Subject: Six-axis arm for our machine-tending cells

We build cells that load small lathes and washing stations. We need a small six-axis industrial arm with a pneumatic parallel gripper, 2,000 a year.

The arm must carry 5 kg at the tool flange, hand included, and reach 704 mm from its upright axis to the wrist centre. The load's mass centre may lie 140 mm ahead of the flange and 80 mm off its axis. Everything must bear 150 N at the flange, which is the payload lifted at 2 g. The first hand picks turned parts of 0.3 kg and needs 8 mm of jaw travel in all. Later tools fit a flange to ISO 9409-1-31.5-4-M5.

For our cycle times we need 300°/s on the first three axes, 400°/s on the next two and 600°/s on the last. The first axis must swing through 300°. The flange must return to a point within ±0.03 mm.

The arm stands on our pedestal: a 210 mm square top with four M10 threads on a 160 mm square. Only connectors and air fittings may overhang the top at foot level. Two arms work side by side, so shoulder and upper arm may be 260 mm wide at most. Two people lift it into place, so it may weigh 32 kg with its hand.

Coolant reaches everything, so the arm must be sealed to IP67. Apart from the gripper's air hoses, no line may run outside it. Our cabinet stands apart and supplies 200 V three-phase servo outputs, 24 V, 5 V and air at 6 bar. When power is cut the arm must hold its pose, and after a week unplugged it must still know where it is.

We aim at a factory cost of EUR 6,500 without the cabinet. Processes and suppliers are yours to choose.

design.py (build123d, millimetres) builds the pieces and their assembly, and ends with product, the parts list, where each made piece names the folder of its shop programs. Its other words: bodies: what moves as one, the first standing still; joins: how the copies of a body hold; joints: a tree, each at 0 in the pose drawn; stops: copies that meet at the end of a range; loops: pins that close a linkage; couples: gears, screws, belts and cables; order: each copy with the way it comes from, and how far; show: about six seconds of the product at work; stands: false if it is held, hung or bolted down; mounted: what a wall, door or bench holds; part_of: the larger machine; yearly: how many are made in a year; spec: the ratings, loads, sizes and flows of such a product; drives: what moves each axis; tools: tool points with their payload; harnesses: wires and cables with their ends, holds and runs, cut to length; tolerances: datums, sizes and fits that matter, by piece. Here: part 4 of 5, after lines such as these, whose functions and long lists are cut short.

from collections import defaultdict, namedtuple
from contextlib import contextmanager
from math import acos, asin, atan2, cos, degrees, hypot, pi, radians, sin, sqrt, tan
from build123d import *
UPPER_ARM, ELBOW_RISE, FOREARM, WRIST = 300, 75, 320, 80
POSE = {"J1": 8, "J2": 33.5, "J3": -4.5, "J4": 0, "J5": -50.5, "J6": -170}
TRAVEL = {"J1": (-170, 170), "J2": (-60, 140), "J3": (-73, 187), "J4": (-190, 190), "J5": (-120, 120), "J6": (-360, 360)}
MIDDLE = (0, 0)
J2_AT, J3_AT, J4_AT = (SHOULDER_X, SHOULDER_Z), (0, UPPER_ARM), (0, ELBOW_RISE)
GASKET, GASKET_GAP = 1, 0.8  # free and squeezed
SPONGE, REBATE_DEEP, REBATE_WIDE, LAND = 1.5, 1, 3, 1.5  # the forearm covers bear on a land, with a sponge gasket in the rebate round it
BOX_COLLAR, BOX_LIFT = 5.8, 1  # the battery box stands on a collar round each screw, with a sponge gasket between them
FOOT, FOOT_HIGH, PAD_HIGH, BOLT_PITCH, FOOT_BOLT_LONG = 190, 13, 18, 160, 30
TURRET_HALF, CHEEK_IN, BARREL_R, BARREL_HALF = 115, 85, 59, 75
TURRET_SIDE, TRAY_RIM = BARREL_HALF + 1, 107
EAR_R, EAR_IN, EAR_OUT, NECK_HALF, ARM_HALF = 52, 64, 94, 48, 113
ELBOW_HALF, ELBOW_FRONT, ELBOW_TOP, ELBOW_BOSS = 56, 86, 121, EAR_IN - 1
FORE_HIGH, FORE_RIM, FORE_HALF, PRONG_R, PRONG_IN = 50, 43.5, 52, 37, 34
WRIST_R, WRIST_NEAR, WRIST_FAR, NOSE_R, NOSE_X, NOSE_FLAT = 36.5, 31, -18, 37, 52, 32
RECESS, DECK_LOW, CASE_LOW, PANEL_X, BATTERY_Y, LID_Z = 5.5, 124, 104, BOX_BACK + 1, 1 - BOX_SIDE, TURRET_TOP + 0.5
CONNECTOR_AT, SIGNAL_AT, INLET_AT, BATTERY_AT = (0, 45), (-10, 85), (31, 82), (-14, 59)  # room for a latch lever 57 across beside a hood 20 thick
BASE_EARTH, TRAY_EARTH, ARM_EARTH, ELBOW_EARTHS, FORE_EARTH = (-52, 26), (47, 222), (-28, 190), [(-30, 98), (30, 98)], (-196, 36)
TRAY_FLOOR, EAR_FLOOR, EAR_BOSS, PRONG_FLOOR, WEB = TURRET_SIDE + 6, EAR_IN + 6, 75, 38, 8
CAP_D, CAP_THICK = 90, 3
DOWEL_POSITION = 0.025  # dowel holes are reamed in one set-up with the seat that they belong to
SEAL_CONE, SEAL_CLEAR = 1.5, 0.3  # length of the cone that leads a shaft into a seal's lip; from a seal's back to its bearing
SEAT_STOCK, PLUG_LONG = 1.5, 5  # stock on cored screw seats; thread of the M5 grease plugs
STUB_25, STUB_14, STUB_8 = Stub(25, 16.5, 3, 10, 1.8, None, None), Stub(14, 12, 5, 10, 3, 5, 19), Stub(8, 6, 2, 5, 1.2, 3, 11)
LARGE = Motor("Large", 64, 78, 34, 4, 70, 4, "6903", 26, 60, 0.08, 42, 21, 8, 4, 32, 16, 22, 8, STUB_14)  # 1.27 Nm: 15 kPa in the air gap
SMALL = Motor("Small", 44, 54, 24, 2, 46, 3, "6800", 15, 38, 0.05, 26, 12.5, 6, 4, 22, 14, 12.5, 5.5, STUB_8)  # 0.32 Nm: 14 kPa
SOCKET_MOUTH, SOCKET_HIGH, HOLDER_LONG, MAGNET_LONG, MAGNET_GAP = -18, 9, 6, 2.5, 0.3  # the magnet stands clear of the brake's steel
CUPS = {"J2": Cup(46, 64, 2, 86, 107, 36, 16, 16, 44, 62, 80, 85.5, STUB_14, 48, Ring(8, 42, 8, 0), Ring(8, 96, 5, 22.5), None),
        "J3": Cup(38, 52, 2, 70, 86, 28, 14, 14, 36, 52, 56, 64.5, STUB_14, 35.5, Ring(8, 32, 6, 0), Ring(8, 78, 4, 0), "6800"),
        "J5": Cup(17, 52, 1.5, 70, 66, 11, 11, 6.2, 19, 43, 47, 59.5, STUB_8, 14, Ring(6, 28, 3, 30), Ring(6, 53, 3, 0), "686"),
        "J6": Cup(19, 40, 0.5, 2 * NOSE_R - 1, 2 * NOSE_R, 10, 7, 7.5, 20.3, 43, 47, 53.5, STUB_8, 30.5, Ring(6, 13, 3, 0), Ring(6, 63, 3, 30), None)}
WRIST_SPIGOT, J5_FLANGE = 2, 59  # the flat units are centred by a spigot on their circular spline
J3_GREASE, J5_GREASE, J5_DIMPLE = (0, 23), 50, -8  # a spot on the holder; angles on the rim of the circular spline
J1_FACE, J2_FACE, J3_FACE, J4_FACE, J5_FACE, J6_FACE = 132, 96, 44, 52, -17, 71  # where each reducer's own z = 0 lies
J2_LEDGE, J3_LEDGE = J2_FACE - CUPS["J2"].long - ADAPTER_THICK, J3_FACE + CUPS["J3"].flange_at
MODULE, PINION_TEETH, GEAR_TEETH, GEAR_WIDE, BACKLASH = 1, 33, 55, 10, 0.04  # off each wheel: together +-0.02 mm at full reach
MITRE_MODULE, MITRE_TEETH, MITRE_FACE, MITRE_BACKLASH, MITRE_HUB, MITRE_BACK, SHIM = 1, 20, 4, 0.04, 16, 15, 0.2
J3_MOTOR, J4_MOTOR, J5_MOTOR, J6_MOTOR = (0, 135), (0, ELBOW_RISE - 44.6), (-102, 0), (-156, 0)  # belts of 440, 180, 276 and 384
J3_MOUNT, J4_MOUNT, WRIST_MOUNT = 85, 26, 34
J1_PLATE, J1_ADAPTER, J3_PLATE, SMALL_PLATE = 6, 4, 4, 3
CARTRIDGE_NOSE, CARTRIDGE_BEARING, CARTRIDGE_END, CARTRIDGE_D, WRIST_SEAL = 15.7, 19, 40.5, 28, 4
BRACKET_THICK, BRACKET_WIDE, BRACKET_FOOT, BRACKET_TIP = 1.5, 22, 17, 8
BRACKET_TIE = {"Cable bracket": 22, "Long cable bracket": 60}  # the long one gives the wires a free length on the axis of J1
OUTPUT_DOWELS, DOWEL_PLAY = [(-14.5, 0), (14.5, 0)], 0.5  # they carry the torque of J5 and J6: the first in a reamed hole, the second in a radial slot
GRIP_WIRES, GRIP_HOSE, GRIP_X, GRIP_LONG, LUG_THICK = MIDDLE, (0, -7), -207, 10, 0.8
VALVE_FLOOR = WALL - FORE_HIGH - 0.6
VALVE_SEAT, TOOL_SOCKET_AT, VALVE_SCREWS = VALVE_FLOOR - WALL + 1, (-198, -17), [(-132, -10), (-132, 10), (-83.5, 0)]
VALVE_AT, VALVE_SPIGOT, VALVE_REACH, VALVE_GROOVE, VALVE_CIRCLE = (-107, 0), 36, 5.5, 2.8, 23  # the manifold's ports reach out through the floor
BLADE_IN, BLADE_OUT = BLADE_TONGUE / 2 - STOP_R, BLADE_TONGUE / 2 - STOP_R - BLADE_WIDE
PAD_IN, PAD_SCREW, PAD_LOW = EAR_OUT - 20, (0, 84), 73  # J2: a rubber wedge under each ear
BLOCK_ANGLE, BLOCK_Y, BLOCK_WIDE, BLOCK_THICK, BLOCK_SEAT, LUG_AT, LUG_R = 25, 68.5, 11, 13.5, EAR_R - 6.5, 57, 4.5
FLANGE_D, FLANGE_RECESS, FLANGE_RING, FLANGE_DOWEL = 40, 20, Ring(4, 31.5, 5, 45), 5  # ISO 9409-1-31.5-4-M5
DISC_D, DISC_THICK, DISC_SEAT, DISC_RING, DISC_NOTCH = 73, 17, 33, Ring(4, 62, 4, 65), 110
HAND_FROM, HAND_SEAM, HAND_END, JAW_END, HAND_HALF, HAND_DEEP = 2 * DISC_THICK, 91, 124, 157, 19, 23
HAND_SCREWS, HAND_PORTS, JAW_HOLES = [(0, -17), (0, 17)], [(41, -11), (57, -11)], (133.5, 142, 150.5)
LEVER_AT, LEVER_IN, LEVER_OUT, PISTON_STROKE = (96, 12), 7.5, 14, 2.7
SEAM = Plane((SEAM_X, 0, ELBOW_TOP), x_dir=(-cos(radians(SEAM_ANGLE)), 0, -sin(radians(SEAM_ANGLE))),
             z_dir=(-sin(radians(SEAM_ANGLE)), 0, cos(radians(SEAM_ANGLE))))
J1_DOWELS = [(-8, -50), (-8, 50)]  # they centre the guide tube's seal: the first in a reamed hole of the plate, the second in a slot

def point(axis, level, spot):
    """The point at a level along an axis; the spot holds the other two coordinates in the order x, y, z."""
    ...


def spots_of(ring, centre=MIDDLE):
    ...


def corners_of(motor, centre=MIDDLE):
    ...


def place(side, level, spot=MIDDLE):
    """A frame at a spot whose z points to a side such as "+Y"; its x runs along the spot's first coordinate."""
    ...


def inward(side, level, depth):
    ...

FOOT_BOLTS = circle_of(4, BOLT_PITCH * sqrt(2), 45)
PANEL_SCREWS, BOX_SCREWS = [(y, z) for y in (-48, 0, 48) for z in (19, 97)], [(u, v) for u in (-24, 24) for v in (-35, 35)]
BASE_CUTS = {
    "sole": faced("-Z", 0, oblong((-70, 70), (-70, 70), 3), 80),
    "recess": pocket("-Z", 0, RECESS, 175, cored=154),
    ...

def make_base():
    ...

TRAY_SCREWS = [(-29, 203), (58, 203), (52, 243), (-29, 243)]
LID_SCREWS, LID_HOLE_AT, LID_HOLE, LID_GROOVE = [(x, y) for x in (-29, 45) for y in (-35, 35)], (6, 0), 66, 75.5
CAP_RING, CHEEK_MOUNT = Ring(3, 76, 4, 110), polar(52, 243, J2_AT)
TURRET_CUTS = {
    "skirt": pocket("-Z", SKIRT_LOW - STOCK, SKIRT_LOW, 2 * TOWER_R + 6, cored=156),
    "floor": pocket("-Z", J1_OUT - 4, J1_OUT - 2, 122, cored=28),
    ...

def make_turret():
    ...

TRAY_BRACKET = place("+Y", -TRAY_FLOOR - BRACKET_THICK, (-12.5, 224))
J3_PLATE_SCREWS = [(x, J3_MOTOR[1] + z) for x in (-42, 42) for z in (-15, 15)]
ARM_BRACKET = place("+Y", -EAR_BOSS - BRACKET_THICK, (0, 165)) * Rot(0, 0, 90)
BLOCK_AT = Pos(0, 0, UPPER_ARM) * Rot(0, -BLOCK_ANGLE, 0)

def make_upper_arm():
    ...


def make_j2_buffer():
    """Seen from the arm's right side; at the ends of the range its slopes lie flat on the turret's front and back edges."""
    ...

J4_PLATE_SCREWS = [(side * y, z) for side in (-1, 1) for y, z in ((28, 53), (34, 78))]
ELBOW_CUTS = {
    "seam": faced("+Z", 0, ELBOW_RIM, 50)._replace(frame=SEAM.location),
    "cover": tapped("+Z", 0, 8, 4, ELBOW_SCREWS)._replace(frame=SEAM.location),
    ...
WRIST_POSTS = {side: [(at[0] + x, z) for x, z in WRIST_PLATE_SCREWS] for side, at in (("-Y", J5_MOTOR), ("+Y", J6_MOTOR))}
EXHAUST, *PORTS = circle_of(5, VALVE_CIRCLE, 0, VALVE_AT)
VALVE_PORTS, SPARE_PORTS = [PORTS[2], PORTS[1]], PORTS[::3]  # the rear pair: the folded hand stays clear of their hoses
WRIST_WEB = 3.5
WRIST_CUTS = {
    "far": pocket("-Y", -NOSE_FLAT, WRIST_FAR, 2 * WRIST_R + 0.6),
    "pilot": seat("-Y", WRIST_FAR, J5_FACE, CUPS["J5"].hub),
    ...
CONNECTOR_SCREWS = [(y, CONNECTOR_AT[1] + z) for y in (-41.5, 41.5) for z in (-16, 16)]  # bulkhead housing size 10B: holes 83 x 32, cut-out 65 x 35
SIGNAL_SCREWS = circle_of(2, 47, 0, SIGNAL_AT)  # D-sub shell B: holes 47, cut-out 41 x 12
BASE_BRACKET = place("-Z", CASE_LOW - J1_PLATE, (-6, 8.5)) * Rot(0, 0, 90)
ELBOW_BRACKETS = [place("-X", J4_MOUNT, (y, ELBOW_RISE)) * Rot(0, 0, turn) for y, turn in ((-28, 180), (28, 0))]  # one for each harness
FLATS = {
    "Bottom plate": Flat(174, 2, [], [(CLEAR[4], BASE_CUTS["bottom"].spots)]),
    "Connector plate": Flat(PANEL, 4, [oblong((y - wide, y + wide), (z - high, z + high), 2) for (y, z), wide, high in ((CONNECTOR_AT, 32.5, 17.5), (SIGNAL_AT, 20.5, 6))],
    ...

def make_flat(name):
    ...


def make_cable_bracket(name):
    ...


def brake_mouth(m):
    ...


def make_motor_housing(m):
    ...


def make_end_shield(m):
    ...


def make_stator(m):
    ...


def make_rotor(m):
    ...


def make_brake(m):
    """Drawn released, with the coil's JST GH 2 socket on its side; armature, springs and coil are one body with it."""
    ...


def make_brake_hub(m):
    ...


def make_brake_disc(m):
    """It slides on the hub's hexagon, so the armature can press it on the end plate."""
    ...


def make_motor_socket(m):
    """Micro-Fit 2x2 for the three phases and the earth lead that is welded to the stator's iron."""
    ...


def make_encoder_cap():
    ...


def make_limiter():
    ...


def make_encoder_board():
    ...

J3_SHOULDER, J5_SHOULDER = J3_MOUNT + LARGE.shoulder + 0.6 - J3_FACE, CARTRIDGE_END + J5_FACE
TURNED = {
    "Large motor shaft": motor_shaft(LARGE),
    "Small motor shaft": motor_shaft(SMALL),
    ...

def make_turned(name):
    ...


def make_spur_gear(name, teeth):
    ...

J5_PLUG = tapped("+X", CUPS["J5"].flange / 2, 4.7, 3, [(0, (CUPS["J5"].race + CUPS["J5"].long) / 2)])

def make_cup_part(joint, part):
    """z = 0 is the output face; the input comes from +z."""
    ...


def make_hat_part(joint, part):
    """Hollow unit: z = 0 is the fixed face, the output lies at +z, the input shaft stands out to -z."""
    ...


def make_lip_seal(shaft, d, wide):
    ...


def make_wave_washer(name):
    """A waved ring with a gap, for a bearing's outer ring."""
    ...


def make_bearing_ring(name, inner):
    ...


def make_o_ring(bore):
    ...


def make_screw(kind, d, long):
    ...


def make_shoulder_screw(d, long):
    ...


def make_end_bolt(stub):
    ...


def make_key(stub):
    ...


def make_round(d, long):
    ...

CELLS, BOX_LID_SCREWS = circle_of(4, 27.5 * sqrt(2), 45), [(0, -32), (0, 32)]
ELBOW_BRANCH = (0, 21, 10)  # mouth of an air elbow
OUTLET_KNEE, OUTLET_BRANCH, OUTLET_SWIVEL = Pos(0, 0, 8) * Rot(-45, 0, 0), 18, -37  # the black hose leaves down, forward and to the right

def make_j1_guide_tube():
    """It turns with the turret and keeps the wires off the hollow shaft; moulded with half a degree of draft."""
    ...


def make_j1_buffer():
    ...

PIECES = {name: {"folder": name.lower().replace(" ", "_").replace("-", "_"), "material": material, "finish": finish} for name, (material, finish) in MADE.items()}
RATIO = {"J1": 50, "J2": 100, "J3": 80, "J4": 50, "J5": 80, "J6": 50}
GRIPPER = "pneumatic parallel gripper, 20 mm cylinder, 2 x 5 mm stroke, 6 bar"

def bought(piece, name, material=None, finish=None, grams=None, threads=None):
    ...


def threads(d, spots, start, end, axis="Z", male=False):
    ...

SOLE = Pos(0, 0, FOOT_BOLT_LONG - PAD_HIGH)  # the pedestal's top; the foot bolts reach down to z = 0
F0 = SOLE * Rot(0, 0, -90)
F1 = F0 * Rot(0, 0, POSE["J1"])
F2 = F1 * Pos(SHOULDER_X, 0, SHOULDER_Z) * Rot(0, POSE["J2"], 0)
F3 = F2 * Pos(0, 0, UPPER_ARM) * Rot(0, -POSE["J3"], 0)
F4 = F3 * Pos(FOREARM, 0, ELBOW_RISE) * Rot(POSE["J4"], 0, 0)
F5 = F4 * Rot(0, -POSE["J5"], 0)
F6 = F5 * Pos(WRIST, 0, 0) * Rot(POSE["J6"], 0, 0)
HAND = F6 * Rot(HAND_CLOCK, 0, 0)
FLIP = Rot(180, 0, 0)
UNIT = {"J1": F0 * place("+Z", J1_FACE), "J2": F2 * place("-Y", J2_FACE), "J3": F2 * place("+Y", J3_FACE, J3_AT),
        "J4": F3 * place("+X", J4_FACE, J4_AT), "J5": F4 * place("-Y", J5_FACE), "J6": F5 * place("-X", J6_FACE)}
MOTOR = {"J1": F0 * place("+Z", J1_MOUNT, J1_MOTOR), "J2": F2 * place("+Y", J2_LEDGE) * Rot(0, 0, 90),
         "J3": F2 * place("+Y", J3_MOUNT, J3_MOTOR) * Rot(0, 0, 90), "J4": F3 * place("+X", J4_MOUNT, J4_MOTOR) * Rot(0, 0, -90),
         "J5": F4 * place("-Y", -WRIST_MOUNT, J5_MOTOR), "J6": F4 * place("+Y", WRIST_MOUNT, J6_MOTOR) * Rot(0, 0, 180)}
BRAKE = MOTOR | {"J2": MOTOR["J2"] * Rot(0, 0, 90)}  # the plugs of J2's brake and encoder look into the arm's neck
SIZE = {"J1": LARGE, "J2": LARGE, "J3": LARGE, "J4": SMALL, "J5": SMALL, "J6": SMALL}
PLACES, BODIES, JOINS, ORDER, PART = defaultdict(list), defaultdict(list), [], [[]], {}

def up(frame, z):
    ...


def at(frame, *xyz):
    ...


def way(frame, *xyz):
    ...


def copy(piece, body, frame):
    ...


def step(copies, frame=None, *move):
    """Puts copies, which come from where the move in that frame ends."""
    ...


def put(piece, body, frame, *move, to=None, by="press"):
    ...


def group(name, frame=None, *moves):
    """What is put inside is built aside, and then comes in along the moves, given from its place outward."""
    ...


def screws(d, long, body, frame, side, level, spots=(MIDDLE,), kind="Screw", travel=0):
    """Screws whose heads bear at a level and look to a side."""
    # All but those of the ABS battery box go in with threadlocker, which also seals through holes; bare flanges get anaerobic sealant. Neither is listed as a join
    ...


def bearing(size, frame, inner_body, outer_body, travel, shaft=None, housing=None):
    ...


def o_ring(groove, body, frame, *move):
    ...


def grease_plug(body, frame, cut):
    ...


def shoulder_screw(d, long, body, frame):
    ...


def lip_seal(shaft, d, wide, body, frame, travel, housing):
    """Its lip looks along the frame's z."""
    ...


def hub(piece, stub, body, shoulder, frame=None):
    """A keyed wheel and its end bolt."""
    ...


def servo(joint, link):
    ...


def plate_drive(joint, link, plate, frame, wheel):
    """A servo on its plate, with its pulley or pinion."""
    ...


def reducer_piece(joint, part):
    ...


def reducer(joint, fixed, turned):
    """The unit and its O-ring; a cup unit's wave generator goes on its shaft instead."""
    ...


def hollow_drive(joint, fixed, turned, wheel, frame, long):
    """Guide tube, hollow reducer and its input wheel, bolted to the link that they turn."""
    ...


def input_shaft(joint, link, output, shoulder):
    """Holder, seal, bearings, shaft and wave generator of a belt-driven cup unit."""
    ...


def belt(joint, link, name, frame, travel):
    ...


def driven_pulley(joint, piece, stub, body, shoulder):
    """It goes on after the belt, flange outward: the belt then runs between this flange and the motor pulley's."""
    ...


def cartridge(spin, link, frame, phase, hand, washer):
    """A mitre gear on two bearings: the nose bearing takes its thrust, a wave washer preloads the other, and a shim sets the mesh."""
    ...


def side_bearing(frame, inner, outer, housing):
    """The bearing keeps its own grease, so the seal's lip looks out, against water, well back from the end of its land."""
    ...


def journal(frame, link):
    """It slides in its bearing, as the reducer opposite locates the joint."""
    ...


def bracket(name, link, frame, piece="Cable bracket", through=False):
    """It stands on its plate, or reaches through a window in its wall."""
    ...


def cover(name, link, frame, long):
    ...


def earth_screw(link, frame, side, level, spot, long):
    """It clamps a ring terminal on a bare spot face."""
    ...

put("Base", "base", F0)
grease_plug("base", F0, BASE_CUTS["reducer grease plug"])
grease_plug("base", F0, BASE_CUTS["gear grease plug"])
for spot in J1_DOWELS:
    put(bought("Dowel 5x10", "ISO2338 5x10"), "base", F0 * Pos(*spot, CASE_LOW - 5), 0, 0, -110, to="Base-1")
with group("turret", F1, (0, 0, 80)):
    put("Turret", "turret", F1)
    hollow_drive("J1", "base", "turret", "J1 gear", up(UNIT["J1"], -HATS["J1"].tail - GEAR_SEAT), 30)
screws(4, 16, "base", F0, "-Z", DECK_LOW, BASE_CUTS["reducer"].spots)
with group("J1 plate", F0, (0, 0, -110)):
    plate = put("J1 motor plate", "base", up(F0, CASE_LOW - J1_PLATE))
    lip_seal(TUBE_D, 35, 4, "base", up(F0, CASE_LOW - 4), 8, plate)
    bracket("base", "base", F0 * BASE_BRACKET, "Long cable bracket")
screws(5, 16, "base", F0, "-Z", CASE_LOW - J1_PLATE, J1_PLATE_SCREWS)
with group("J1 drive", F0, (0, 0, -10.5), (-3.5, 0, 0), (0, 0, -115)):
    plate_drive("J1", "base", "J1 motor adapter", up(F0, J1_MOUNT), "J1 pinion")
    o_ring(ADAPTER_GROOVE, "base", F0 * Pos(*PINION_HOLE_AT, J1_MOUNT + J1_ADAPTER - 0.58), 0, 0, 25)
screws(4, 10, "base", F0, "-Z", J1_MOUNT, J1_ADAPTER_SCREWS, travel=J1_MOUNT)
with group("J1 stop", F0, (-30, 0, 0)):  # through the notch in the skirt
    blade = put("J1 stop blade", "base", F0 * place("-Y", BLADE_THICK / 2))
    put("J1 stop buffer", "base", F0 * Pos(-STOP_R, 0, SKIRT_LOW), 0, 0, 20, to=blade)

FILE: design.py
screws(4, 30, "base", F0, "-X", BLADE_OUT, BASE_CUTS["stop screw"].spots)
earth_screw("base", F0, "-Z", CASE_LOW, BASE_EARTH, 8)

# ---------------------------------------------------------------- J2
o_ring(LID_GROOVE, "turret", F1 * Pos(*LID_HOLE_AT, LID_Z - 0.58), 0, 0, 5)
put("Turret lid", "turret", up(F1, LID_Z), 0, 0, 10)
screws(4, 10, "turret", F1, "+Z", LID_Z + FLATS["Turret lid"].thick, LID_SCREWS, "Button screw")
J2_JOURNAL, J3_JOURNAL = F1 * place("+Y", -TRAY_FLOOR, J2_AT), F2 * place("+Y", -EAR_FLOOR, J3_AT)
with group("upper arm", F1, (0, -200, 0)):
    put("Upper arm", "upper arm", F2)
    with group("J2 drive", F2, (0, 130, 0)):
        servo("J2", "upper arm")
        put("J2 motor adapter", "upper arm", UNIT["J2"], 0, 0, -25)
        screws(4, 16, "upper arm", UNIT["J2"], "-Z", TURNED["J2 motor adapter"].cuts[1].floor, corners_of(LARGE))
        PART["J2", "wave generator"] = hub(reducer_piece("J2", "wave generator"), STUB_14, "J2 rotor", up(MOTOR["J2"], LARGE.shoulder),
                                           up(MOTOR["J2"], J2_FACE - J2_LEDGE) * FLIP)
    with group("J2 reducer", F2, (0, 50, 0)):
        reducer("J2", "upper arm", "turret")
    screws(5, 30, "upper arm", UNIT["J2"], "-Z", CUPS["J2"].flange_at, spots_of(CUPS["J2"].fixing))
    side_bearing(J2_JOURNAL, "turret", "upper arm", "Upper arm-1")
    for side, tab, face in (("+Y", PAD_IN, EAR_OUT), ("-Y", -PAD_IN, -PAD_IN)):
        put("J2 buffer", "upper arm", F2 * place("-Y", face), 0, 0, -tab)
        shoulder_screw(8, EAR_OUT - PAD_IN, "upper arm", F2 * place(side, tab, PAD_SCREW))
screws(8, 20, "turret", F1, "+Y", TURRET_CUTS["output"].top, TURRET_CUTS["output"].spots)
grease_plug("turret", F1, TURRET_CUTS["grease plug"])
screws(5, 5, "turret", F1, "+Y", TURRET_CUTS["blanked mount"].top, [CHEEK_MOUNT], "Button screw")
CAP = F1 * place("+Y", TURRET_HALF - CAP_THICK, J2_AT) * Rot(0, 0, -CAP_RING.start)
put("Shoulder cap", "turret", CAP, 0, 0, 10)
screws(4, 10, "turret", F1, "+Y", TURRET_HALF, spots_of(CAP_RING, J2_AT), "Sunk screw")
put("Shoulder housing", "turret", F1, 0, -30, 0)
journal(J2_JOURNAL, "turret")
screws(5, 16, "turret", F1, "-Y", -TRAY_FLOOR, TRAY_SCREWS)
bracket("turret", "turret", F1 * TRAY_BRACKET, through=True)
earth_screw("turret", F1, "-Y", 1 - TRAY_FLOOR, TRAY_EARTH, 6)

# ---------------------------------------------------------------- J3
with group("elbow", F2, (0, 0, 130)):
    put("Elbow housing", "elbow", F3)
    side_bearing(J3_JOURNAL, "upper arm", "elbow", "Elbow housing-1")
    screws(5, 5, "elbow", F3, "+Y", ELBOW_HALF, ELBOW_CUTS["blanked mount"].spots, "Button screw")
    grease_plug("elbow", F3, ELBOW_CUTS["J4 grease plug"])
with group("J3 reducer", F2, (0, 55, 0)):
    reducer("J3", "upper arm", "elbow")
input_shaft("J3", "upper arm", "elbow", J3_SHOULDER)
screws(4, 25, "upper arm", UNIT["J3"], "+Z", TURNED["J3 bearing holder"].cuts[0].top, spots_of(CUPS["J3"].fixing))
grease_plug("upper arm", UNIT["J3"], TURNED["J3 bearing holder"].cuts[1])
screws(6, 16, "elbow", F3, "-Y", J3_FACE - WEB, ELBOW_CUTS["J3"].spots)
journal(J3_JOURNAL, "upper arm")
with group("J3 drive", F2, (0, 95, 0)):
    plate_drive("J3", "upper arm", "J3 motor plate", F2 * place("+Y", J3_MOUNT, J3_MOTOR), "Pulley 22-5M")
screws(4, 12, "upper arm", F2, "+Y", J3_MOUNT + J3_PLATE, J3_PLATE_SCREWS)
belt("J3", "upper arm", "440-5M-9", F2 * place("+Y", J3_MOUNT + LARGE.shoulder + 1.8, J3_MOTOR) * Rot(0, 0, -90), 15)
driven_pulley("J3", "Pulley 22-5M", STUB_14, "J3 input", up(UNIT["J3"], J3_SHOULDER))
bracket("upper arm", "upper arm", F2 * ARM_BRACKET, through=True)
earth_screw("upper arm", F2, "-Y", -EAR_BOSS, ARM_EARTH, 6)
BLOCK = F2 * BLOCK_AT * place("+X", BLOCK_SEAT, (BLOCK_Y, 0))
put("J3 stop block", "upper arm", BLOCK, 0, 0, 8)
screws(4, 20, "upper arm", BLOCK, "+Z", BLOCK_THICK, kind="Sunk screw")

# ---------------------------------------------------------------- wrist, forearm and J4
TOOL, ADAPTER = (frame * place("+X", 0) for frame in (F6, HAND))
CROSS, AXIAL = F4 * place("+Y", 0), F5 * place("+X", 0) * Rot(0, 0, 45)
CROSS_PHASE = 180 / MITRE_TEETH - POSE["J5"]
with group("forearm", F4, (70, 0, 0)):
    put("Forearm", "forearm", F4)
    holes, PORT_FACE = threads(5, [EXHAUST, *PORTS], -VALVE_REACH, 1) + threads(4, VALVE_SCREWS, 0, 7.3), VALVE_FLOOR - VALVE_REACH
    with group("valves", F4, (0, 0, 36), (0, 70, 0)):
        put(bought("Valve block", "bulkhead manifold with two 5/2 double solenoid valves, 24 V 0.4 W", "aluminium", "aluminium", 110, holes), "forearm", up(F4, VALVE_FLOOR))
        o_ring(VALVE_SPIGOT - 1, "forearm", F4 * Pos(*VALVE_AT, VALVE_FLOOR - VALVE_GROOVE), 0, 0, -6)
    screws(4, 10, "forearm", F4, "-Z", VALVE_SEAT, VALVE_SCREWS, "Button screw")
    stud = threads(5, [MIDDLE], 0, -4, male=True)  # each seals by its own washer on the manifold's port face
    for port in SPARE_PORTS:
        put(bought("Blanking plug", "blanking plug M5 with sealing washer", "brass", "nickel", 2, stud), "forearm", F4 * place("-Z", PORT_FACE, port), 0, 0, 8)
    put(bought("Silencer", "sintered exhaust silencer M5 with sealing washer", "brass", "brass", 2, stud), "forearm", F4 * place("-Z", PORT_FACE, EXHAUST), 0, 0, 8)
    OUTLETS = [F4 * place("-Z", PORT_FACE, port) * Rot(0, 0, OUTLET_SWIVEL) for port in VALVE_PORTS]
    for piece, kind, frame in zip(("Outlet elbow", "Air outlet"), ("45 degree elbow", "fitting"), OUTLETS):
        put(bought(piece, f"push-in {kind} M5 with sealing washer, for 6 mm hose", "brass", "nickel", 7, stud), "forearm", frame, 0, 0, 8)
    put(bought("Tool socket", "M8 4-pin panel socket with a JST ZH header at its back, M10 thread", "brass", "nickel", 12, threads(10, [MIDDLE], 0, -8, male=True)),
        "forearm", F4 * place("-Z", VALVE_SEAT, TOOL_SOCKET_AT), 0, 0, 10)
    earth_screw("forearm", F4, "+Y", WRIST_MOUNT, FORE_EARTH, 8)
    with group("wrist", F4, (0, WRIST_SPIGOT + 0.5, 0), (90, 0, 0)):  # it enters clear of both prongs, and only then closes on its O-ring
        put("Wrist body", "wrist", F5)
        with group("J5 reducer", F5, (0, -25, 0)):
            reducer("J5", "forearm", "wrist")
        screws(3, 8, "wrist", F5, "+Y", J5_FACE + WRIST_WEB, WRIST_CUTS["J5"].spots)
        axial_gear = cartridge("J6 input", "wrist", AXIAL, -45, "Left", "6800 stiff")
        PART["J6", "wave generator"] = hub(reducer_piece("J6", "wave generator"), STUB_8, "J6 input", F5 * place("+X", CARTRIDGE_END), UNIT["J6"])
        with group("J6 reducer", F5, (25, 0, 0)):
            reducer("J6", "wrist", "hand")
        screws(3, 20, "wrist", UNIT["J6"], "-Z", 5, spots_of(CUPS["J6"].fixing))
        put("Tool flange", "hand", TOOL, 0, 0, 10)
        screws(3, 8, "hand", TOOL, "+Z", -6, spots_of(CUPS["J6"].output))
        bearing("6805", up(CROSS, WRIST_NEAR - WRIST_SEAL - 7), "forearm", "wrist", 15, housing="Wrist body-1")
        lip_seal(CARTRIDGE_D, 37, WRIST_SEAL, "wrist", up(CROSS, WRIST_NEAR - WRIST_SEAL + SEAL_CLEAR), 8, "Wrist body-1")
        grease_plug("wrist", F5, WRIST_CUTS["mitre grease plug"])
        grease_plug("wrist", F5, WRIST_CUTS["J6 grease plug"])
    input_shaft("J5", "forearm", "wrist", J5_SHOULDER)
    screws(3, 12, "forearm", UNIT["J5"], "+Z", J5_SHOULDER, spots_of(CUPS["J5"].fixing), "Button screw")  # low heads, under the cover's bosses
    grease_plug("forearm", UNIT["J5"] * Rot(0, 0, J5_GREASE), J5_PLUG)
    cross_gear = cartridge("J6 cross shaft", "forearm", CROSS, CROSS_PHASE, "Right", "6800")
    for joint, side, sign, spot, name in (("J5", "-Y", -1, J5_MOTOR, "276-3M-6"), ("J6", "+Y", 1, J6_MOTOR, "384-3M-6")):
        with group(joint + " drive", F4, (0, sign * 75, 0)):
            plate_drive(joint, "forearm", "Wrist motor plate", F4 * place(side, sign * WRIST_MOUNT, spot), "Pulley 24-3M")
        screws(3, 8, "forearm", F4, side, sign * (WRIST_MOUNT + SMALL_PLATE), WRIST_POSTS[side])
        belt(joint, "forearm", name, F4 * place(side, sign * (CARTRIDGE_END + 0.75), spot), 12)
    driven_pulley("J5", "Pulley 24-3M driven", STUB_8, "J5 input", up(UNIT["J5"], J5_SHOULDER))
    driven_pulley("J6", "Pulley 24-3M driven", STUB_8, "J6 cross shaft", up(CROSS, CARTRIDGE_END) * Rot(0, 0, CROSS_PHASE))
    hollow_drive("J4", "elbow", "forearm", "Pulley 36-3M", up(UNIT["J4"], -3) * FLIP, 25)
screws(3, 16, "elbow", F3, "-X", J4_FACE - WEB, ELBOW_CUTS["J4"].spots)
belt("J4", "elbow", "180-3M-6", F3 * place("+X", J4_MOUNT + SMALL.shoulder + 2, J4_MOTOR) * Rot(0, 0, 90), -25)

with group("J4 drive", F3, (-18, 0, 0), (-70, 0, 80)):
    plate_drive("J4", "elbow", "J4 motor plate", F3 * place("+X", J4_MOUNT), "Pulley 24-3M")
    for name, frame in zip(("elbow", "forearm"), ELBOW_BRACKETS):
        bracket(name, "elbow", F3 * frame)
screws(4, 10, "elbow", F3, "-X", J4_MOUNT, J4_PLATE_SCREWS)
PART["elbow", "earth"], PART["bond", "earth"] = screws(4, 8, "elbow", F3, "-X", J4_MOUNT + SMALL_PLATE - LUG_THICK, ELBOW_EARTHS)

# ---------------------------------------------------------------- connector plate, batteries and covers
BACK = F0 * place("-X", PANEL_X) * Rot(0, 0, 180)
PANEL_FACE, BATTERY = GASKET_GAP + FLATS["Connector plate"].thick, F0 * place("-Y", BATTERY_Y - BOX_LIFT, BATTERY_AT)
HOLDER = "battery box for four C cells, with contacts, 0.1 A resettable fuse and sealed lid"
put("Connector gasket", "base", up(BACK, (GASKET_GAP - GASKET) / 2), 0, 0, 20)
put("Battery gasket", "base", up(BATTERY, -(SPONGE + BOX_LIFT) / 2), 0, 0, 20)
put(bought("Battery box", HOLDER, "ABS", "black plastic", 60, threads(3, BOX_LID_SCREWS, 6, 0)), "base", BATTERY, 0, 0, 50)
WIRED_AFTER = screws(3, 12, "base", BATTERY, "+Z", 6, BOX_SCREWS, "Button screw")[-1]
with group("connector panel", BACK, (0, 0, 30)):  # the harness is built on it at the bench, and threaded in through the window
    put("Connector plate", "base", up(BACK, GASKET_GAP))
    put(bought("Base connector", "heavy-duty bulkhead connector 10B with flange seal, 42 contacts 250 V 10 A and a leading earth", "aluminium", "grey paint", 150), "base", BACK * Pos(*CONNECTOR_AT, PANEL_FACE), 0, 0, 20)
    screws(4, 8, "base", BACK, "+Z", PANEL_FACE + 4, CONNECTOR_SCREWS)
    put(bought("Signal connector", "sealed high-density D-sub panel plug, 44 crimp contacts, IP67", "zinc", "nickel", 25), "base", BACK * Pos(*SIGNAL_AT, PANEL_FACE), 0, 0, 20)
    for spot in SIGNAL_SCREWS:
        put(bought("Jack screw", "D-sub jack screw, M3 stud", "brass", "nickel", 1, threads(3, [MIDDLE], 0, -6, male=True)), "base", BACK * Pos(*spot, PANEL_FACE + 2.5), 0, 0, 10)
    put(bought("Air inlet", "bulkhead push-in fitting M10, 6 to 4 mm hose", "brass", "nickel", 14, threads(10, [MIDDLE], 0, -12, male=True)),
        "base", BACK * Pos(*INLET_AT, PANEL_FACE), 0, 0, 15)
    put(bought("Nut M10", "ISO4035 M10"), "base", BACK * Pos(*INLET_AT, GASKET_GAP - 5), 0, 0, -12)
screws(4, 12, "base", BACK, "+Z", PANEL_FACE, PANEL_SCREWS, "Button screw")
grip = copy(bought("Cable grip", "split rubber sealing insert 22.5 x 10, holes 7 and 5", "rubber NBR", "black rubber"), "forearm", F4 * place("+X", GRIP_X - GRIP_LONG / 2))
ORDER[-1].append({"put": [grip], "path": [way(F4, GRIP_LONG + 1, 0, 0), way(F4, 0, 70, 0)]})  # shut round the threaded harness
JOINS.append([grip, "Forearm-1", "press"])
step([copy(bought("C cell", "alkaline cell LR14, 1.5 V", "steel", "nickel", 66), "base", BATTERY * Pos(*spot, -44)) for spot in CELLS], BATTERY, 0, 0, 55)
put(bought("Battery lid", HOLDER, "ABS", "black plastic", 15), "base", BATTERY, 0, 0, 10)
screws(3, 8, "base", BATTERY, "+Z", 9, BOX_LID_SCREWS, "Button screw")
BOTTOM = F0 * place("-Z", RECESS)
put("Bottom gasket", "base", up(BOTTOM, (GASKET_GAP - GASKET) / 2), 0, 0, 20)
put("Bottom plate", "base", up(BOTTOM, GASKET_GAP), 0, 0, 20)
screws(4, 8, "base", BOTTOM, "+Z", GASKET_GAP + FLATS["Bottom plate"].thick, BASE_CUTS["bottom"].spots, "Button screw")
cover("Shoulder", "turret", F1 * place("-Y", -TRAY_RIM), 10)
for half_turn in (0, 180):
    cover("Upper arm", "upper arm", F2 * Rot(0, 0, half_turn) * place("-Y", -EAR_OUT), 12)
    cover("Forearm", "forearm", F4 * Rot(half_turn, 0, 0) * place("-Y", -FORE_RIM), 10)
cover("Elbow", "elbow", F3 * SEAM.location, 12)
MOUNTED = screws(10, FOOT_BOLT_LONG, "base", F0, "+Z", PAD_HIGH, FOOT_BOLTS)
ORDER[-1][-1:] = [{"put": [bolt], "path": [way(F0, 0, 0, 32), way(F0, *spot, 0)]} for bolt, spot in zip(MOUNTED, FOOT_BOLTS)]
PIECES[f"Screw M10x{FOOT_BOLT_LONG}"]["hosted"] = True  # they go into the cell's pedestal

# ---------------------------------------------------------------- hand
with group("adapter", TOOL, (0, 0, 10)):  # its dowel is pressed in at the bench, and slides into the flange
    disc = put("Flange disc", "hand", ADAPTER)
    put(bought("Dowel 5x10", "ISO2338 5x10"), "hand", TOOL * Pos(0, FLANGE_RING.circle / 2, -4), 0, 0, -8, to=disc)
screws(5, 16, "hand", TOOL, "+Z", 9, spots_of(FLANGE_RING))
with group("gripper", HAND, (10, 0, 0)):
    unit = [copy(bought("Gripper body", GRIPPER, "aluminium", "aluminium", 220, threads(4, HAND_SCREWS, HAND_FROM, HAND_FROM + 10, "X")
                        + threads(5, HAND_PORTS, HAND_DEEP, HAND_DEEP - 6)), "hand", HAND),
            copy(bought("Jaw guide", GRIPPER, "PA6-GF30", "#1f74b4 plastic", 55), "hand", HAND),
            copy(bought("Gripper piston", GRIPPER, "steel", "steel", 25), "piston", HAND)]
    for k, half_turn in ((1, 0), (2, 180)):
        frame = HAND * Rot(half_turn, 0, 0)
        unit += [copy(bought("Gripper lever", GRIPPER, "steel", "steel", 4), f"lever {k}", frame * Pos(LEVER_AT[0], 0, LEVER_AT[1])),
                 copy(bought("Gripper jaw", GRIPPER, "steel", "steel", 55), f"jaw {k}", frame)]
    step(unit)
    put("Gripper disc", "hand", ADAPTER, 0, 0, -10)
    screws(4, 16, "hand", ADAPTER, "-Z", HAND_FROM - 8, HAND_SCREWS)
screws(4, 25, "hand", ADAPTER, "+Z", DISC_SEAT, spots_of(DISC_RING))
for port in HAND_PORTS:
    put(bought("Air elbow", "push-in elbow M5 for 6 mm hose", "PBT", "black plastic", 6, threads(5, [MIDDLE], 0, -4, male=True)), "hand", HAND * Pos(*port, HAND_DEEP), 0, 0, 8)


# ================================================================ motion
LINKS = ["base", "turret", "upper arm", "elbow", "forearm", "wrist", "hand"]
AXES = {"J1": (F1, (0, 0, 1)), "J2": (F2, (0, 1, 0)), "J3": (F3, (0, -1, 0)), "J4": (F4, (1, 0, 0)), "J5": (F5, (0, -1, 0)), "J6": (F6, (1, 0, 0))}
# Rated and peak Nm, and degrees a second: the motor through 75 % efficiency, or the gear set's limit if that is less.
RATINGS = {"J1": (70, 127, 350), "J2": (95, 200, 350), "J3": (60, 96, 400), "J4": (16, 44, 450), "J5": (14, 29, 450), "J6": (9, 23, 720)}


def hinge(name, link, frame, like, body=None):
    return {"name": name, "type": "hinge", "on": link, "moves": body or name, "at": at(frame, 0, 0, 0), "axis": way(AXES[like][0], *AXES[like][1])}


def geared(follows, drive, ratio, driven, driver, **more):
    return {"follows": follows, "drive": drive, "between": [driven, driver]} | ({"ratio": ratio} if ratio else {}) | more


JOINTS = [hinge(joint, LINKS[k], UNIT[joint], joint, LINKS[k + 1]) | {"range": [end - POSE[joint] for end in TRAVEL[joint]]} for k, joint in enumerate(AXES)]
JOINTS += [hinge(joint + " input", LINKS[k], UNIT[joint], joint) for k, joint in enumerate(AXES) if joint != "J2"]
JOINTS += [hinge(joint + " rotor", link, MOTOR[joint], "J5" if joint == "J6" else joint)
           for joint, link in zip(AXES, ("base", "upper arm", "upper arm", "elbow", "forearm", "forearm"))]
JOINTS += [hinge("J6 cross shaft", "wrist", up(CROSS, WRIST_NEAR), "J5"),  # it runs in the forearm, so the J6 motor also turns with J5
           {"name": "grip", "type": "slide", "on": "hand", "moves": "piston", "at": at(HAND, 50, 0, 0), "axis": way(HAND, -1, 0, 0), "range": [0, PISTON_STROKE]}]
BUFFERS = {"J1": ["Turret-1", "J1 stop buffer-1"], "J2": ["J2 buffer-1", "Turret-1"], "J3": ["Elbow housing-1", "J3 stop block-1"]}
STOPS = [{"joint": joint, "at": end - POSE[joint], "between": pair} for joint, pair in BUFFERS.items() for end in TRAVEL[joint]]
LOOPS = []
for k, half_turn in ((1, 0), (2, 180)):
    pivot = HAND * Rot(half_turn, 0, 0) * Pos(LEVER_AT[0], 0, LEVER_AT[1])
    JOINTS += [{"name": f"lever {k}", "type": "hinge", "on": "hand", "moves": f"lever {k}", "at": at(pivot, 0, 0, 0), "axis": way(pivot, 0, 1, 0)},
               {"name": f"jaw {k}", "type": "slide", "on": "hand", "moves": f"jaw {k}", "at": at(pivot, 22, 0, 0), "axis": way(pivot, 0, 0, -1)}]
    LOOPS += [{"between": ["piston", f"lever {k}"], "type": "slot", "at": at(pivot, 0, 0, -LEVER_IN), "axis": way(pivot, 0, 1, 0), "along": way(pivot, 0, 0, 1)},
              {"between": [f"jaw {k}", f"lever {k}"], "type": "slot", "at": at(pivot, LEVER_OUT, 0, 0), "axis": way(pivot, 0, 1, 0), "along": way(pivot, 1, 0, 0)}]
COUPLES = [geared("J2 rotor" if joint == "J2" else joint + " input", joint, RATIO[joint] * (1 if joint == "J2" else -1),
                  PART[joint, "wave generator"], PART[joint, "flexspline"], unit=True) for joint in AXES]
COUPLES += [geared("J1 rotor", "J1 input", -GEAR_TEETH / PINION_TEETH, PART["J1", "driver"], PART["J1", "driven"]),
            geared("J6 cross shaft", "J6 input", 1, cross_gear, axial_gear)]
COUPLES += [geared(joint + " rotor", "J6 cross shaft" if joint == "J6" else joint + " input", None, PART[joint, "driver"], PART[joint, "driven"], belt=PART[joint, "belt"])
            for joint in ("J3", "J4", "J5", "J6")]
DRIVES = [{"joint": joint, "by": [PART[joint, "stator"], PART[joint, "rotor"]], "rated": rated, "peak": peak, "speed": speed, "brake": True}
          | ({"with": "J5"} if joint == "J6" else {}) for joint, (rated, peak, speed) in RATINGS.items()]
DRIVES += [{"joint": "grip", "by": ["Gripper body-1", "Gripper piston-1"], "rated": 150, "peak": 170, "speed": 50}]


# The cabinet, with the six-axis servo amplifier, the fuses and the stop circuit, is left out: all ends at the base's two connectors,
# one for motors, brakes and earth, the other for encoders, valves and tool sensors.
# Rails:   200 V three-phase from the amplifier, one channel a motor: J1 to J3 2.7 A (8 A peak), J4 to J6 0.9 A (2.7 A peak), each with its earth
#          24 V from the brake output, one pair to each brake's own socket: 0.45 A on J1 to J3, 0.25 A on J4 to J6; a stop cuts motors and brakes, and the brakes close
#          5 V from the amplifier, 0.15 A an encoder, in a screened twisted pair; its RS-485 line runs in a second one to the same channel
#          6 V from the four cells in the base, fused 0.1 A, about 0.1 mA in all: keeps the encoders' turn counts
#          24 V 0.7 A from the cabinet's robot I/O: four valve coils on outputs RO1 to RO4, two tool sensors on inputs RI1 and RI2
# Earth:   from the leading contact to a screw of its own on base, turret, upper arm and elbow, and from a second there to the forearm; each stator has its own wire too
# Air:     6 bar from the inlet to the valve block; its first valve opens and shuts the gripper, and exhausts outside the forearm
def end(on, by, frame, spot, out, row=None, **more):
    return {"on": on, "by": by, "at": at(frame, *spot), "out": way(frame, *out)} | ({"row": way(frame, *row)} if row else {}) | more


def hold(frame, spot, along, **more):
    return {"at": at(frame, *spot), "along": way(frame, *Vector(along).normalized())} | more


def tie(name, frame, bundle):
    waist = BRACKET_TIE[PART[name, "bracket"].split("-")[0]]
    return hold(frame, (BRACKET_THICK + bundle / 2, 0, waist), (0, 0, 1), tie=PART[name, "bracket"])


def inline(by, body, frame, spot, out, row, *names):
    """The two ends of a plug pair, each named "Harness.end"; the wires of the first leave along out."""
    return [{"by": by, "body": body, "at": at(frame, *spot), "out": way(frame, *Vector(out) * side), "row": way(frame, *row), "mates": mate}
            for side, mate in zip((1, -1), names[::-1])]


def led(frame, *spots):
    return [at(frame, *spot) for spot in spots]


def earth(link, frame, side, level, spot, out):
    return end(PART[link, "earth"], "ring M4", frame, point(side[1], level, spot), out, point(side[1], inward(side, 0, -1), MIDDLE))


def motor_wires(joint, start, finish):
    """Three phases, earth and the brake's pair, between two lists of six contacts."""
    gauge, amps, brake = ("AWG22", 2.7, 0.45) if SIZE[joint] is LARGE else ("AWG24", 0.9, 0.25)
    nets = [("U", gauge, "red", amps), ("V", gauge, "white", amps), ("W", gauge, "black", amps), ("PE", gauge, "green-yellow", 0),
            ("BRAKE+", "AWG26", "orange", brake), ("BRAKE-", "AWG26", "blue", brake)]
    return [[f"{joint} {net}", a, b, f"{size} PTFE flex {colour}", load] for a, b, (net, size, colour, load) in zip(start, finish, nets)]


def contacts(plug, count, skip=0):
    return [f"{plug}.{skip + k}" for k in range(1, count + 1)]


def servo_contacts(joint):
    return contacts(joint + " motor", 4) + contacts(joint + " brake", 2)


def servo_ends(joint):
    m = SIZE[joint]
    return {joint + " motor": end(PART[joint, "socket"], "Micro-Fit 2x2", MOTOR[joint], (0, (m.side + SOCKET_HIGH) / 2, SOCKET_MOUTH), (0, 0, -1), (1, 0, 0), keyed="by an axis label"),
            joint + " brake": end(PART[joint, "brake"], "JST GH 2", BRAKE[joint], brake_mouth(m), (0, 0, -1), (1, 0, 0), keyed="by an axis label"),
            joint + " encoder": {"board": PART[joint, "board"], "ref": "J1"}}


ENCODER_PINS = {"+5V": 1, "GND": 2, "supply": 3, "BAT": 4, "A": 5, "B": 6, "data": 7}  # supply, data: the two screens


def encoder_pairs(start, pins, finish, far_pins=ENCODER_PINS):
    pairs = {"supply": (("+5V", "red", 0.15), ("GND", "black", 0.15)), "data": (("A", "yellow", 0.03), ("B", "green", 0.03))}
    return [{"kind": "2x0.08 twisted pair spiral-screened torsion robot cable", "d": 1.6, "from": start, "to": finish,
             "cores": [*([net, str(pins[net]), str(far_pins[net]), colour, load] for net, colour, load in cores), ["SCREEN", str(pins[pair]), str(far_pins[pair]), "screen", 0]]}
            for pair, cores in pairs.items()]


def battery_wire(start, finish):
    return ["BAT", start, finish, "AWG28 PTFE flex violet", 0.001]


def earth_wire(start, finish):
    return ["PE", start, finish, "AWG18 PTFE flex green-yellow", 0]


def air_hose(start, finish):
    return {"kind": "PU hose 4x2.5", "d": 4, "from": start, "to": finish}


ENDS = {"power": end("Connector plate-1", "heavy-duty 43", BACK, (*CONNECTOR_AT, PANEL_FACE - 14), (0, 0, -1), (1, 0, 0), drawn="Base connector-1", amps=10),
        "signals": end("Connector plate-1", "D-sub 44", BACK, (*SIGNAL_AT, PANEL_FACE - 9), (0, 0, -1), (1, 0, 0), drawn="Signal connector-1"),
        "base earth": earth("base", F0, "-Z", CASE_LOW, BASE_EARTH, (0, 1, 0)),
        "turret earth": earth("turret", F1, "-Y", 1 - TRAY_FLOOR, TRAY_EARTH, (-1, 0, 0)),
        "upper arm earth": earth("upper arm", F2, "-Y", -EAR_BOSS, ARM_EARTH, (0, 0, -1)),
        "elbow earth": earth("elbow", F3, "-X", J4_MOUNT + SMALL_PLATE, ELBOW_EARTHS[0], (0, 1, 0)),
        "air in": end("Air inlet-1", "fitting", BACK, (*INLET_AT, PANEL_FACE - 12), (0, 0, -1)),
        "battery": end("Battery box-1", "JST PHD 2x6", BATTERY, (0, -18, -52), (0, 0, -1), (1, 0, 0))}
FORE_ENDS = {"forearm earth": earth("forearm", F4, "+Y", WRIST_MOUNT, FORE_EARTH, (0, 0, -1)),
             "air out": end("Valve block-1", "fitting", F4, (-142, 0, VALVE_FLOOR + 4), (-1, 0, 0)),
             "valves": end("Valve block-1", "JST PH 5", F4, (-125, 14, VALVE_FLOOR + 13.5), (0, 1, 0), (1, 0, 0)),
             "tool": end("Tool socket-1", "JST ZH 4", F4, (*TOOL_SOCKET_AT, VALVE_SEAT + 8), (0, 0, 1), (1, 0, 0))}
# The forearm has a harness of its own, parted under the elbow cover: the J4 belt slips over its plugs, and the arm's plugs pass the J1 guide tube.
# The hose parts there too, at a 4 mm push-in union that belongs to it and has no piece of its own
ELBOW_PAIRS = {"wrist motors": ("Nano-Fit 2x6", (14, 0, 103)), "wrist encoders": ("DF11 2x7", (5, 0, 99)), "hand signals": ("DF11 2x5", (-3, 0, 97)), "air union": ("fitting", (-13, 0, 94))}
for name, (housing, spot) in ELBOW_PAIRS.items():
    ENDS[name], FORE_ENDS[name] = inline(housing, "elbow", F3, spot, (0, -1, 0), (0, 0, 1), f"Arm.{name}", f"Forearm.{name}")
FORE_ENDS["bond"] = earth("bond", F3, "-X", J4_MOUNT + SMALL_PLATE, ELBOW_EARTHS[1], (0, -1, 0))
BONDS = ["power.43", *(f"{link} earth.1" for link in LINKS[:4])]
WIRES, FORE_WIRES = [earth_wire(*pair) for pair in zip(BONDS, BONDS[1:])], [earth_wire("bond.1", "forearm earth.1")]
CABLES, FORE_CABLES, PINS = [air_hose("air in", "air union")], [air_hose("air union", "air out")], iter(range(1, 45))
for axis, joint in enumerate(SIZE, 1):
    # Rows of seven contacts: three of phases, one of earths as a guard, two of brakes
    power = [*contacts("power", 3, 3 * axis - 3), *contacts("power", 1, 20 + axis), *contacts("power", 2, 26 + 2 * axis)]
    motor, plug, pins = contacts("J2 motor", 6) if joint == "J2" else servo_contacts(joint), joint + " encoder", ENCODER_PINS
    if axis > 4:
        motor, plug, pins = contacts("wrist motors", 6, 6 * (axis - 5)), "wrist encoders", {net: pin + 7 * (axis - 5) for net, pin in pins.items()}
        FORE_ENDS |= servo_ends(joint)
        FORE_WIRES += [*motor_wires(joint, motor, servo_contacts(joint)), battery_wire(f"{plug}.{pins['BAT']}", f"{joint} encoder.{ENCODER_PINS['BAT']}")]
        FORE_CABLES += encoder_pairs(plug, pins, joint + " encoder")
    elif joint != "J2":
        ENDS |= servo_ends(joint)
    contact = {net: next(PINS) for net in ("+5V", "GND", "A", "B", "data")}
    CABLES += encoder_pairs("signals", contact | {"supply": contact["data"]}, plug, pins)
    WIRES += [*motor_wires(joint, power, motor), battery_wire(f"battery.{axis}", f"{plug}.{pins['BAT']}"),
              ["GND", f"signals.{contact['GND']}", f"battery.{axis + 6}", "AWG28 PTFE flex black", 0.001]]  # so the backup holds with the cabinet unplugged
HAND_PINS = iter(contacts("hand signals", 9))
for unit, nets in (("valves", ("+24V", "RO1", "RO2", "RO3", "RO4")), ("tool", ("+24V", "RI2", "0V", "RI1"))):
    for net, colour, far, between in zip(nets, ("brown", "white", "blue", "black", "grey"), contacts(unit, 5), HAND_PINS):
        WIRES += [[net, f"signals.{next(PINS)}", between, f"AWG26 PTFE flex {colour}", 0.2]]
        FORE_WIRES += [[net, between, far, f"AWG26 PTFE flex {colour}", 0.2]]

# J2's sockets lie deep in the barrel: its leads are plugged on at the bench, and meet the harness behind the right-hand arm cover.
HARNESSES = []
J2_LEADS = {"motor": ("Micro-Fit 2x3", 112, -1, {"J2 motor": [148, *led(F2, (-42, -18, 20), (-44, -22, 85))], "J2 brake": [125, *led(F2, (-20, -36, 48), (-40, -22, 85))]},
                      {"wires": motor_wires("J2", contacts("plug", 6), servo_contacts("J2"))}),
            "encoder": ("JST SM 7", 134, 1, {"J2 encoder": [135, *led(F2, (22, -30, 60), (40, -26, 100))]},
                        {"wires": [battery_wire(*(f"{plug}.{ENCODER_PINS['BAT']}" for plug in ("plug", "J2 encoder")))], "cables": encoder_pairs("plug", ENCODER_PINS, "J2 encoder")})}
for unit, (housing, high, side, branches, conductors) in J2_LEADS.items():
    name, sockets = f"J2 {unit} lead", {socket: servo_ends("J2")[socket] | {"after": PART["J2", "wave generator"]} for socket in branches}
    plug, ENDS[f"J2 {unit}"] = inline(housing, "upper arm", F2, (0, -80, high), (side, 0, 0), (0, 0, 1), name + ".plug", f"Arm.J2 {unit}")
    HARNESSES += [{"name": name, "after": "@J2 drive", "ends": sockets | {"plug": plug}, "runs": [*([socket, *run, "wall"] for socket, run in branches.items()), ["wall", 70, "plug"]],
                   "holds": {"wall": hold(F2, (side * 48.5, -40, high), (0, -1, 0.4), by="tape", on="Upper arm-1")}, **conductors}]
HOLDS = {"base fork": hold(F0, (-42, 2, 26), (1, 0, -0.6)),
         "J1 fork": hold(F0, (2, 46, 20), (2, 1, 0)),
         "base tie": tie("base", F0 * BASE_BRACKET, 12),
         "turret tie": tie("turret", F1 * TRAY_BRACKET, 12),
         "arm fork": hold(F2, (0, -22, 112), (0, 0.3, 1)),
         "J3 fork": hold(F2, (-41, -14, 135), (0, 1, 0)),
         "arm tie": tie("upper arm", F2 * ARM_BRACKET, 10),
         "elbow tie": tie("elbow", F3 * ELBOW_BRACKETS[0], 10),
         "J4 fork": hold(F3, (-22, 28, 54), (-1, 0.2, -0.3))}
# Wherever a joint twists them, wires, pairs and hose lie loose and greased, with no cover, so that each twists by itself.
RUNS = [["power", 75, *led(F0, (-58, -12, 50)), "base fork"],
        ["signals", 105, *led(F0, (-50, 0, 78), (-58, 22, 55)), "base fork"],
        ["air in", 105, *led(F0, (-56, -24, 58)), "base fork"],
        ["battery", 80, *led(F0, (-22, -22, 40), (-56, -16, 30)), "base fork"],
        ["base earth", 125, *led(F0, (-54, 48, 85), (-64, 20, 45)), "base fork"],
        ["turret tie", 65, *led(F1, (8, -84, 216)), "turret earth"],
        ["base fork", 70, "J1 fork"],
        ["J1 fork", 80, *led(F0, (42, 44, 44)), "J1 motor"],
        ["J1 fork", 60, *led(F0, (36, 46, 19)), "J1 brake"],
        ["J1 fork", 70, *led(F0, (40, 48, 16)), "J1 encoder"],
        ["base fork", 52, *led(F0, (-18, 0, 17)), "base tie", 290, *led(F0, (0, 0, 110), (0, 0, 175)), *led(F1, (-3, -15, 214)), "turret tie"],
        ["turret tie", 308, *led(F1, (4, -95, 245), (50, -102, 305), (75, -78, 330)), *led(F2, (0, -52, 22), (0, -35, 65)), "arm fork", 64, "arm tie"],
        ["arm tie", 440, *led(F2, (0, -86, 160), (0, -100, 200), (0, -100, 265), (0, -68, UPPER_ARM)),
         *led(F3, (0, -32, -8), (-18, -6, -12), (-46, -8, 0), (-56, -24, 26), (-44, -35, 58)), "elbow tie"],
        ["arm fork", 120, *led(F2, (18, -22, 134), (34, -52, 112)), "J2 motor"],
        ["arm fork", 110, *led(F2, (-16, -26, 138), (-34, -54, 136)), "J2 encoder"],
        ["arm fork", 50, "J3 fork"],
        ["J3 fork", 76, "J3 motor"],
        ["J3 fork", 38, "J3 brake"],
        ["J3 fork", 33, "J3 encoder"],
        ["arm tie", 65, *led(F2, (-14, -76, 152)), "upper arm earth"],
        ["elbow tie", 105, *led(F3, (16, -34, 64), (10, -16, 58), (0, 14, 58)), "J4 fork"],
        ["J4 fork", 70, *led(F3, (-38, 32, 42), (-24, 31, 30)), "J4 motor"],
        ["J4 fork", 45, *led(F3, (-38, 28, 42)), "J4 brake"],
        ["J4 fork", 60, *led(F3, (-42, 42, 40)), "J4 encoder"],
        ["elbow tie", 70, *led(F3, (18, -36, 88), (20, -18, 108)), "elbow earth"]]
FORE_HOLDS = {"elbow tie": tie("forearm", F3 * ELBOW_BRACKETS[1], 9),
              "grip": hold(F4, (GRIP_X, *GRIP_WIRES), (1, 0, 0), by=grip, after=grip),
              "J6 fork": hold(F4, (-178, -22, 36), (1, -0.3, 0)),
              "J5 fork": hold(F4, (-126, 20, 37), (1, 0, 0))}
FORE_RUNS = [["bond", 70, *led(F3, (20, 18, 108), (18, 36, 88)), "elbow tie"],
             ["elbow tie", 275, *led(F3, (-24, 40, 78), (-48, 26, 77), (-50, 0, 77), (-30, -12, 79), (0, -4, 79), (35, 0, 77), (85, 0, 77)), "grip"],  # J4 twists this loop
             ["grip", 55, *led(F4, (-190, -10, 22)), "J6 fork", 72, "J5 fork"],
             ["J6 fork", 45, "J6 motor"],
             ["J6 fork", 28, "J6 brake"],
             ["J6 fork", 33, "J6 encoder"],
             ["J5 fork", 43, "J5 motor"],
             ["J5 fork", 39, "J5 brake"],
             ["J5 fork", 36, "J5 encoder"],
             ["elbow tie", 370, *led(F3, (-24, 38, 69), (-52, 24, 64), (-53, -2, 63), (-30, -13, 66), (0, -4, 69), (35, 0, 70), (85, 0, 70)),
              *led(F4, (GRIP_X, *GRIP_HOSE), (-185, 0, -24)), "air out"],  # the hose slides in the grip
             ["grip", 125, *led(F4, (-186, 12, -24), (-150, 22, -34), (-131, 30, -34)), "valves"],
             ["grip", 60, *led(F4, (-190, 18, 4)), "forearm earth"],
             ["grip", 65, *led(F4, (-188, -12, -8)), "tool"]]
for name, (_, (x, _, z)) in ELBOW_PAIRS.items():
    for runs, side in ((RUNS, -1), (FORE_RUNS, 1)):
        runs += [["elbow tie", 75 - x, *led(F3, (17, side * 38, 88), (x, side * 24, z)), name]]
HARNESSES += [{"name": "Arm", "after": WIRED_AFTER, "ends": ENDS, "holds": HOLDS, "runs": RUNS, "wires": WIRES, "cables": CABLES},
              {"name": "Forearm", "after": WIRED_AFTER, "ends": FORE_ENDS, "holds": FORE_HOLDS, "runs": FORE_RUNS, "wires": FORE_WIRES, "cables": FORE_CABLES}]
HOSES = [("Opening", "black", end("Outlet elbow-1", "fitting", OUTLETS[0] * OUTLET_KNEE, (0, 0, OUTLET_BRANCH), (0, 0, 1)), 585,
          [(19, -407, 404), (-6, -445, 354), (-30, -484, 363), (48, -590, 452), (169, -607, 477), (155, -622, 401), (133, -512, 339)]),
         ("Closing", "grey", end("Air outlet-1", "fitting", OUTLETS[1], (0, 0, 14), (0, 0, 1)), 590,
          [(117, -322, 402), (125, -286, 347), (163, -293, 332), (104, -410, 370)])]
for k, (name, colour, outlet, long, spots) in enumerate(HOSES):
    ends = {"valve": outlet, "gripper": end(f"Air elbow-{k + 1}", "fitting", PLACES["Air elbow"][k], ELBOW_BRANCH, (0, 1, 0))}
    HARNESSES += [{"name": name + " hose", "ends": ends, "runs": [["valve", long, *led(SOLE, *spots), "gripper"]],
                   "cables": [{"kind": f"{colour} PU hose 6x4", "d": 6, "from": "valve", "to": "gripper"}]}]


# ================================================================ tolerances, in each piece's coordinates
def dowel_holes(axis, level, spots):
    return {"features": [{"at": list(point(axis, level, spot)), "size": "H7", "position": DOWEL_POSITION} for spot in spots]}

TOLERANCES = {"Base": dowel_holes("Z", CASE_LOW + 2, J1_DOWELS), "J1 motor plate": dowel_holes("Z", J1_PLATE / 2, J1_DOWELS[:1]),
              "Wrist body": dowel_holes("Y", J5_FACE + 2, OUTPUT_DOWELS[:1]), "Tool flange": dowel_holes("Z", J6_FACE - WRIST + 2, OUTPUT_DOWELS[:1])}


def copies(piece, shape):
    return [frame * shape for frame in PLACES[piece]]


if __name__ == "__main__":
    assembly = Compound(children=[
        *copies("Base", make_base()),  # Base
        *copies("Grease plug M5", make_screw("Button screw", 5, PLUG_LONG)),  # Grease plug M5
        *copies("J1 stop blade", make_flat("J1 stop blade")),  # J1 stop blade
        *copies("J1 stop buffer", make_j1_buffer()),  # J1 stop buffer
        *copies("Turret", make_turret()),  # Turret
        *copies("J1 guide tube", make_j1_guide_tube()),  # J1 guide tube
        *copies("J1 circular spline", make_hat_part("J1", "circular spline")),  # J1 circular spline
        *copies("J1 bearing ring", make_hat_part("J1", "bearing ring")),  # J1 bearing ring
        *copies("J1 lip seal", make_hat_part("J1", "lip seal")),  # J1 lip seal
        *copies("J1 output flange", make_hat_part("J1", "output flange")),  # J1 output flange
        *copies("J1 flexspline", make_hat_part("J1", "flexspline")),  # J1 flexspline
        *copies("J1 wave generator", make_hat_part("J1", "wave generator")),  # J1 wave generator
        *copies("O-ring 84x1.5", make_o_ring(84)),  # O-ring 84x1.5
        *copies("J1 gear", make_spur_gear("J1 gear", GEAR_TEETH)),  # J1 gear
        *copies("Screw M4x30", make_screw("Screw", 4, 30)),  # Screw M4x30
        *copies("Screw M4x16", make_screw("Screw", 4, 16)),  # Screw M4x16
        *copies("Large motor housing", make_motor_housing(LARGE)),  # Large motor housing
        *copies("Large stator", make_stator(LARGE)),  # Large stator
        *copies("Large motor socket", make_motor_socket(LARGE)),  # Large motor socket
        *copies("Wave washer 6903", make_wave_washer("6903")),  # Wave washer 6903
        *copies("Large motor shaft", make_turned("Large motor shaft")),  # Large motor shaft
        *copies("Large rotor", make_rotor(LARGE)),  # Large rotor
        *copies("Bearing 6903 inner", make_bearing_ring("6903", True)),  # Bearing 6903 inner
        *copies("Bearing 6903 outer", make_bearing_ring("6903", False)),  # Bearing 6903 outer
        *copies("Magnet holder", make_turned("Magnet holder")),  # Magnet holder
        *copies("Encoder magnet", make_round(6, 2.5)),  # Encoder magnet
        *copies("Large end shield", make_end_shield(LARGE)),  # Large end shield
        *copies("Key 5x5x10", make_key(STUB_14)),  # Key 5x5x10
        *copies("Large brake hub", make_brake_hub(LARGE)),  # Large brake hub
        *copies("Large brake disc", make_brake_disc(LARGE)),  # Large brake disc
        *copies("Large brake", make_brake(LARGE)),  # Large brake
        *copies("Encoder board", make_encoder_board()),  # Encoder board
        *copies("Encoder cap", make_encoder_cap()),  # Encoder cap
        *copies("Compression limiter", make_limiter()),  # Compression limiter
        *copies("Screw M2.5x16", make_screw("Screw", 2.5, 16)),  # Screw M2.5x16
        *copies("Lip seal 17x26x4", make_lip_seal(17, 26, 4)),  # Lip seal 17x26x4
        *copies("J1 motor plate", make_flat("J1 motor plate")),  # J1 motor plate
        *copies("J1 motor adapter", make_flat("J1 motor adapter")),  # J1 motor adapter
        *copies("O-ring 44x1.5", make_o_ring(44)),  # O-ring 44x1.5
        *copies("Sunk screw M4x12", make_screw("Sunk screw", 4, 12)),  # Sunk screw M4x12
        *copies("J1 pinion", make_spur_gear("J1 pinion", PINION_TEETH)),  # J1 pinion
        *copies("End bolt M5", make_end_bolt(STUB_14)),  # End bolt M5
        *copies("Lip seal 27x35x4", make_lip_seal(27, 35, 4)),  # Lip seal 27x35x4
        *copies("Long cable bracket", make_cable_bracket("Long cable bracket")),  # Long cable bracket
        *copies("Cable bracket", make_cable_bracket("Cable bracket")),  # Cable bracket
        *copies("Screw M3x6", make_screw("Screw", 3, 6)),  # Screw M3x6
        *copies("Screw M5x16", make_screw("Screw", 5, 16)),  # Screw M5x16
        *copies("Screw M4x8", make_screw("Screw", 4, 8)),  # Screw M4x8
        *copies("O-ring 74x1.5", make_o_ring(74)),  # O-ring 74x1.5
        *copies("Turret lid", make_flat("Turret lid")),  # Turret lid
        *copies("Button screw M4x8", make_screw("Button screw", 4, 8)),  # Button screw M4x8
        *copies("Upper arm", make_upper_arm()),  # Upper arm
        *copies("J2 motor adapter", make_turned("J2 motor adapter")),  # J2 motor adapter
        *copies("J2 wave generator", make_cup_part("J2", "wave generator")),  # J2 wave generator
        *copies("J2 circular spline", make_cup_part("J2", "circular spline")),  # J2 circular spline
        *copies("J2 bearing ring", make_cup_part("J2", "bearing ring")),  # J2 bearing ring
        *copies("J2 lip seal", make_cup_part("J2", "lip seal")),  # J2 lip seal
        *copies("J2 output flange", make_cup_part("J2", "output flange")),  # J2 output flange
        *copies("J2 flexspline", make_cup_part("J2", "flexspline")),  # J2 flexspline
        *copies("Screw M5x30", make_screw("Screw", 5, 30)),  # Screw M5x30
        *copies("Bearing 6810 inner", make_bearing_ring("6810", True)),  # Bearing 6810 inner
        *copies("Bearing 6810 outer", make_bearing_ring("6810", False)),  # Bearing 6810 outer
        *copies("Lip seal 55x65x5", make_lip_seal(55, 65, 5)),  # Lip seal 55x65x5
        *copies("J2 buffer", make_j2_buffer()),  # J2 buffer
        *copies("Shoulder screw 8x20", make_shoulder_screw(8, 20)),  # Shoulder screw 8x20
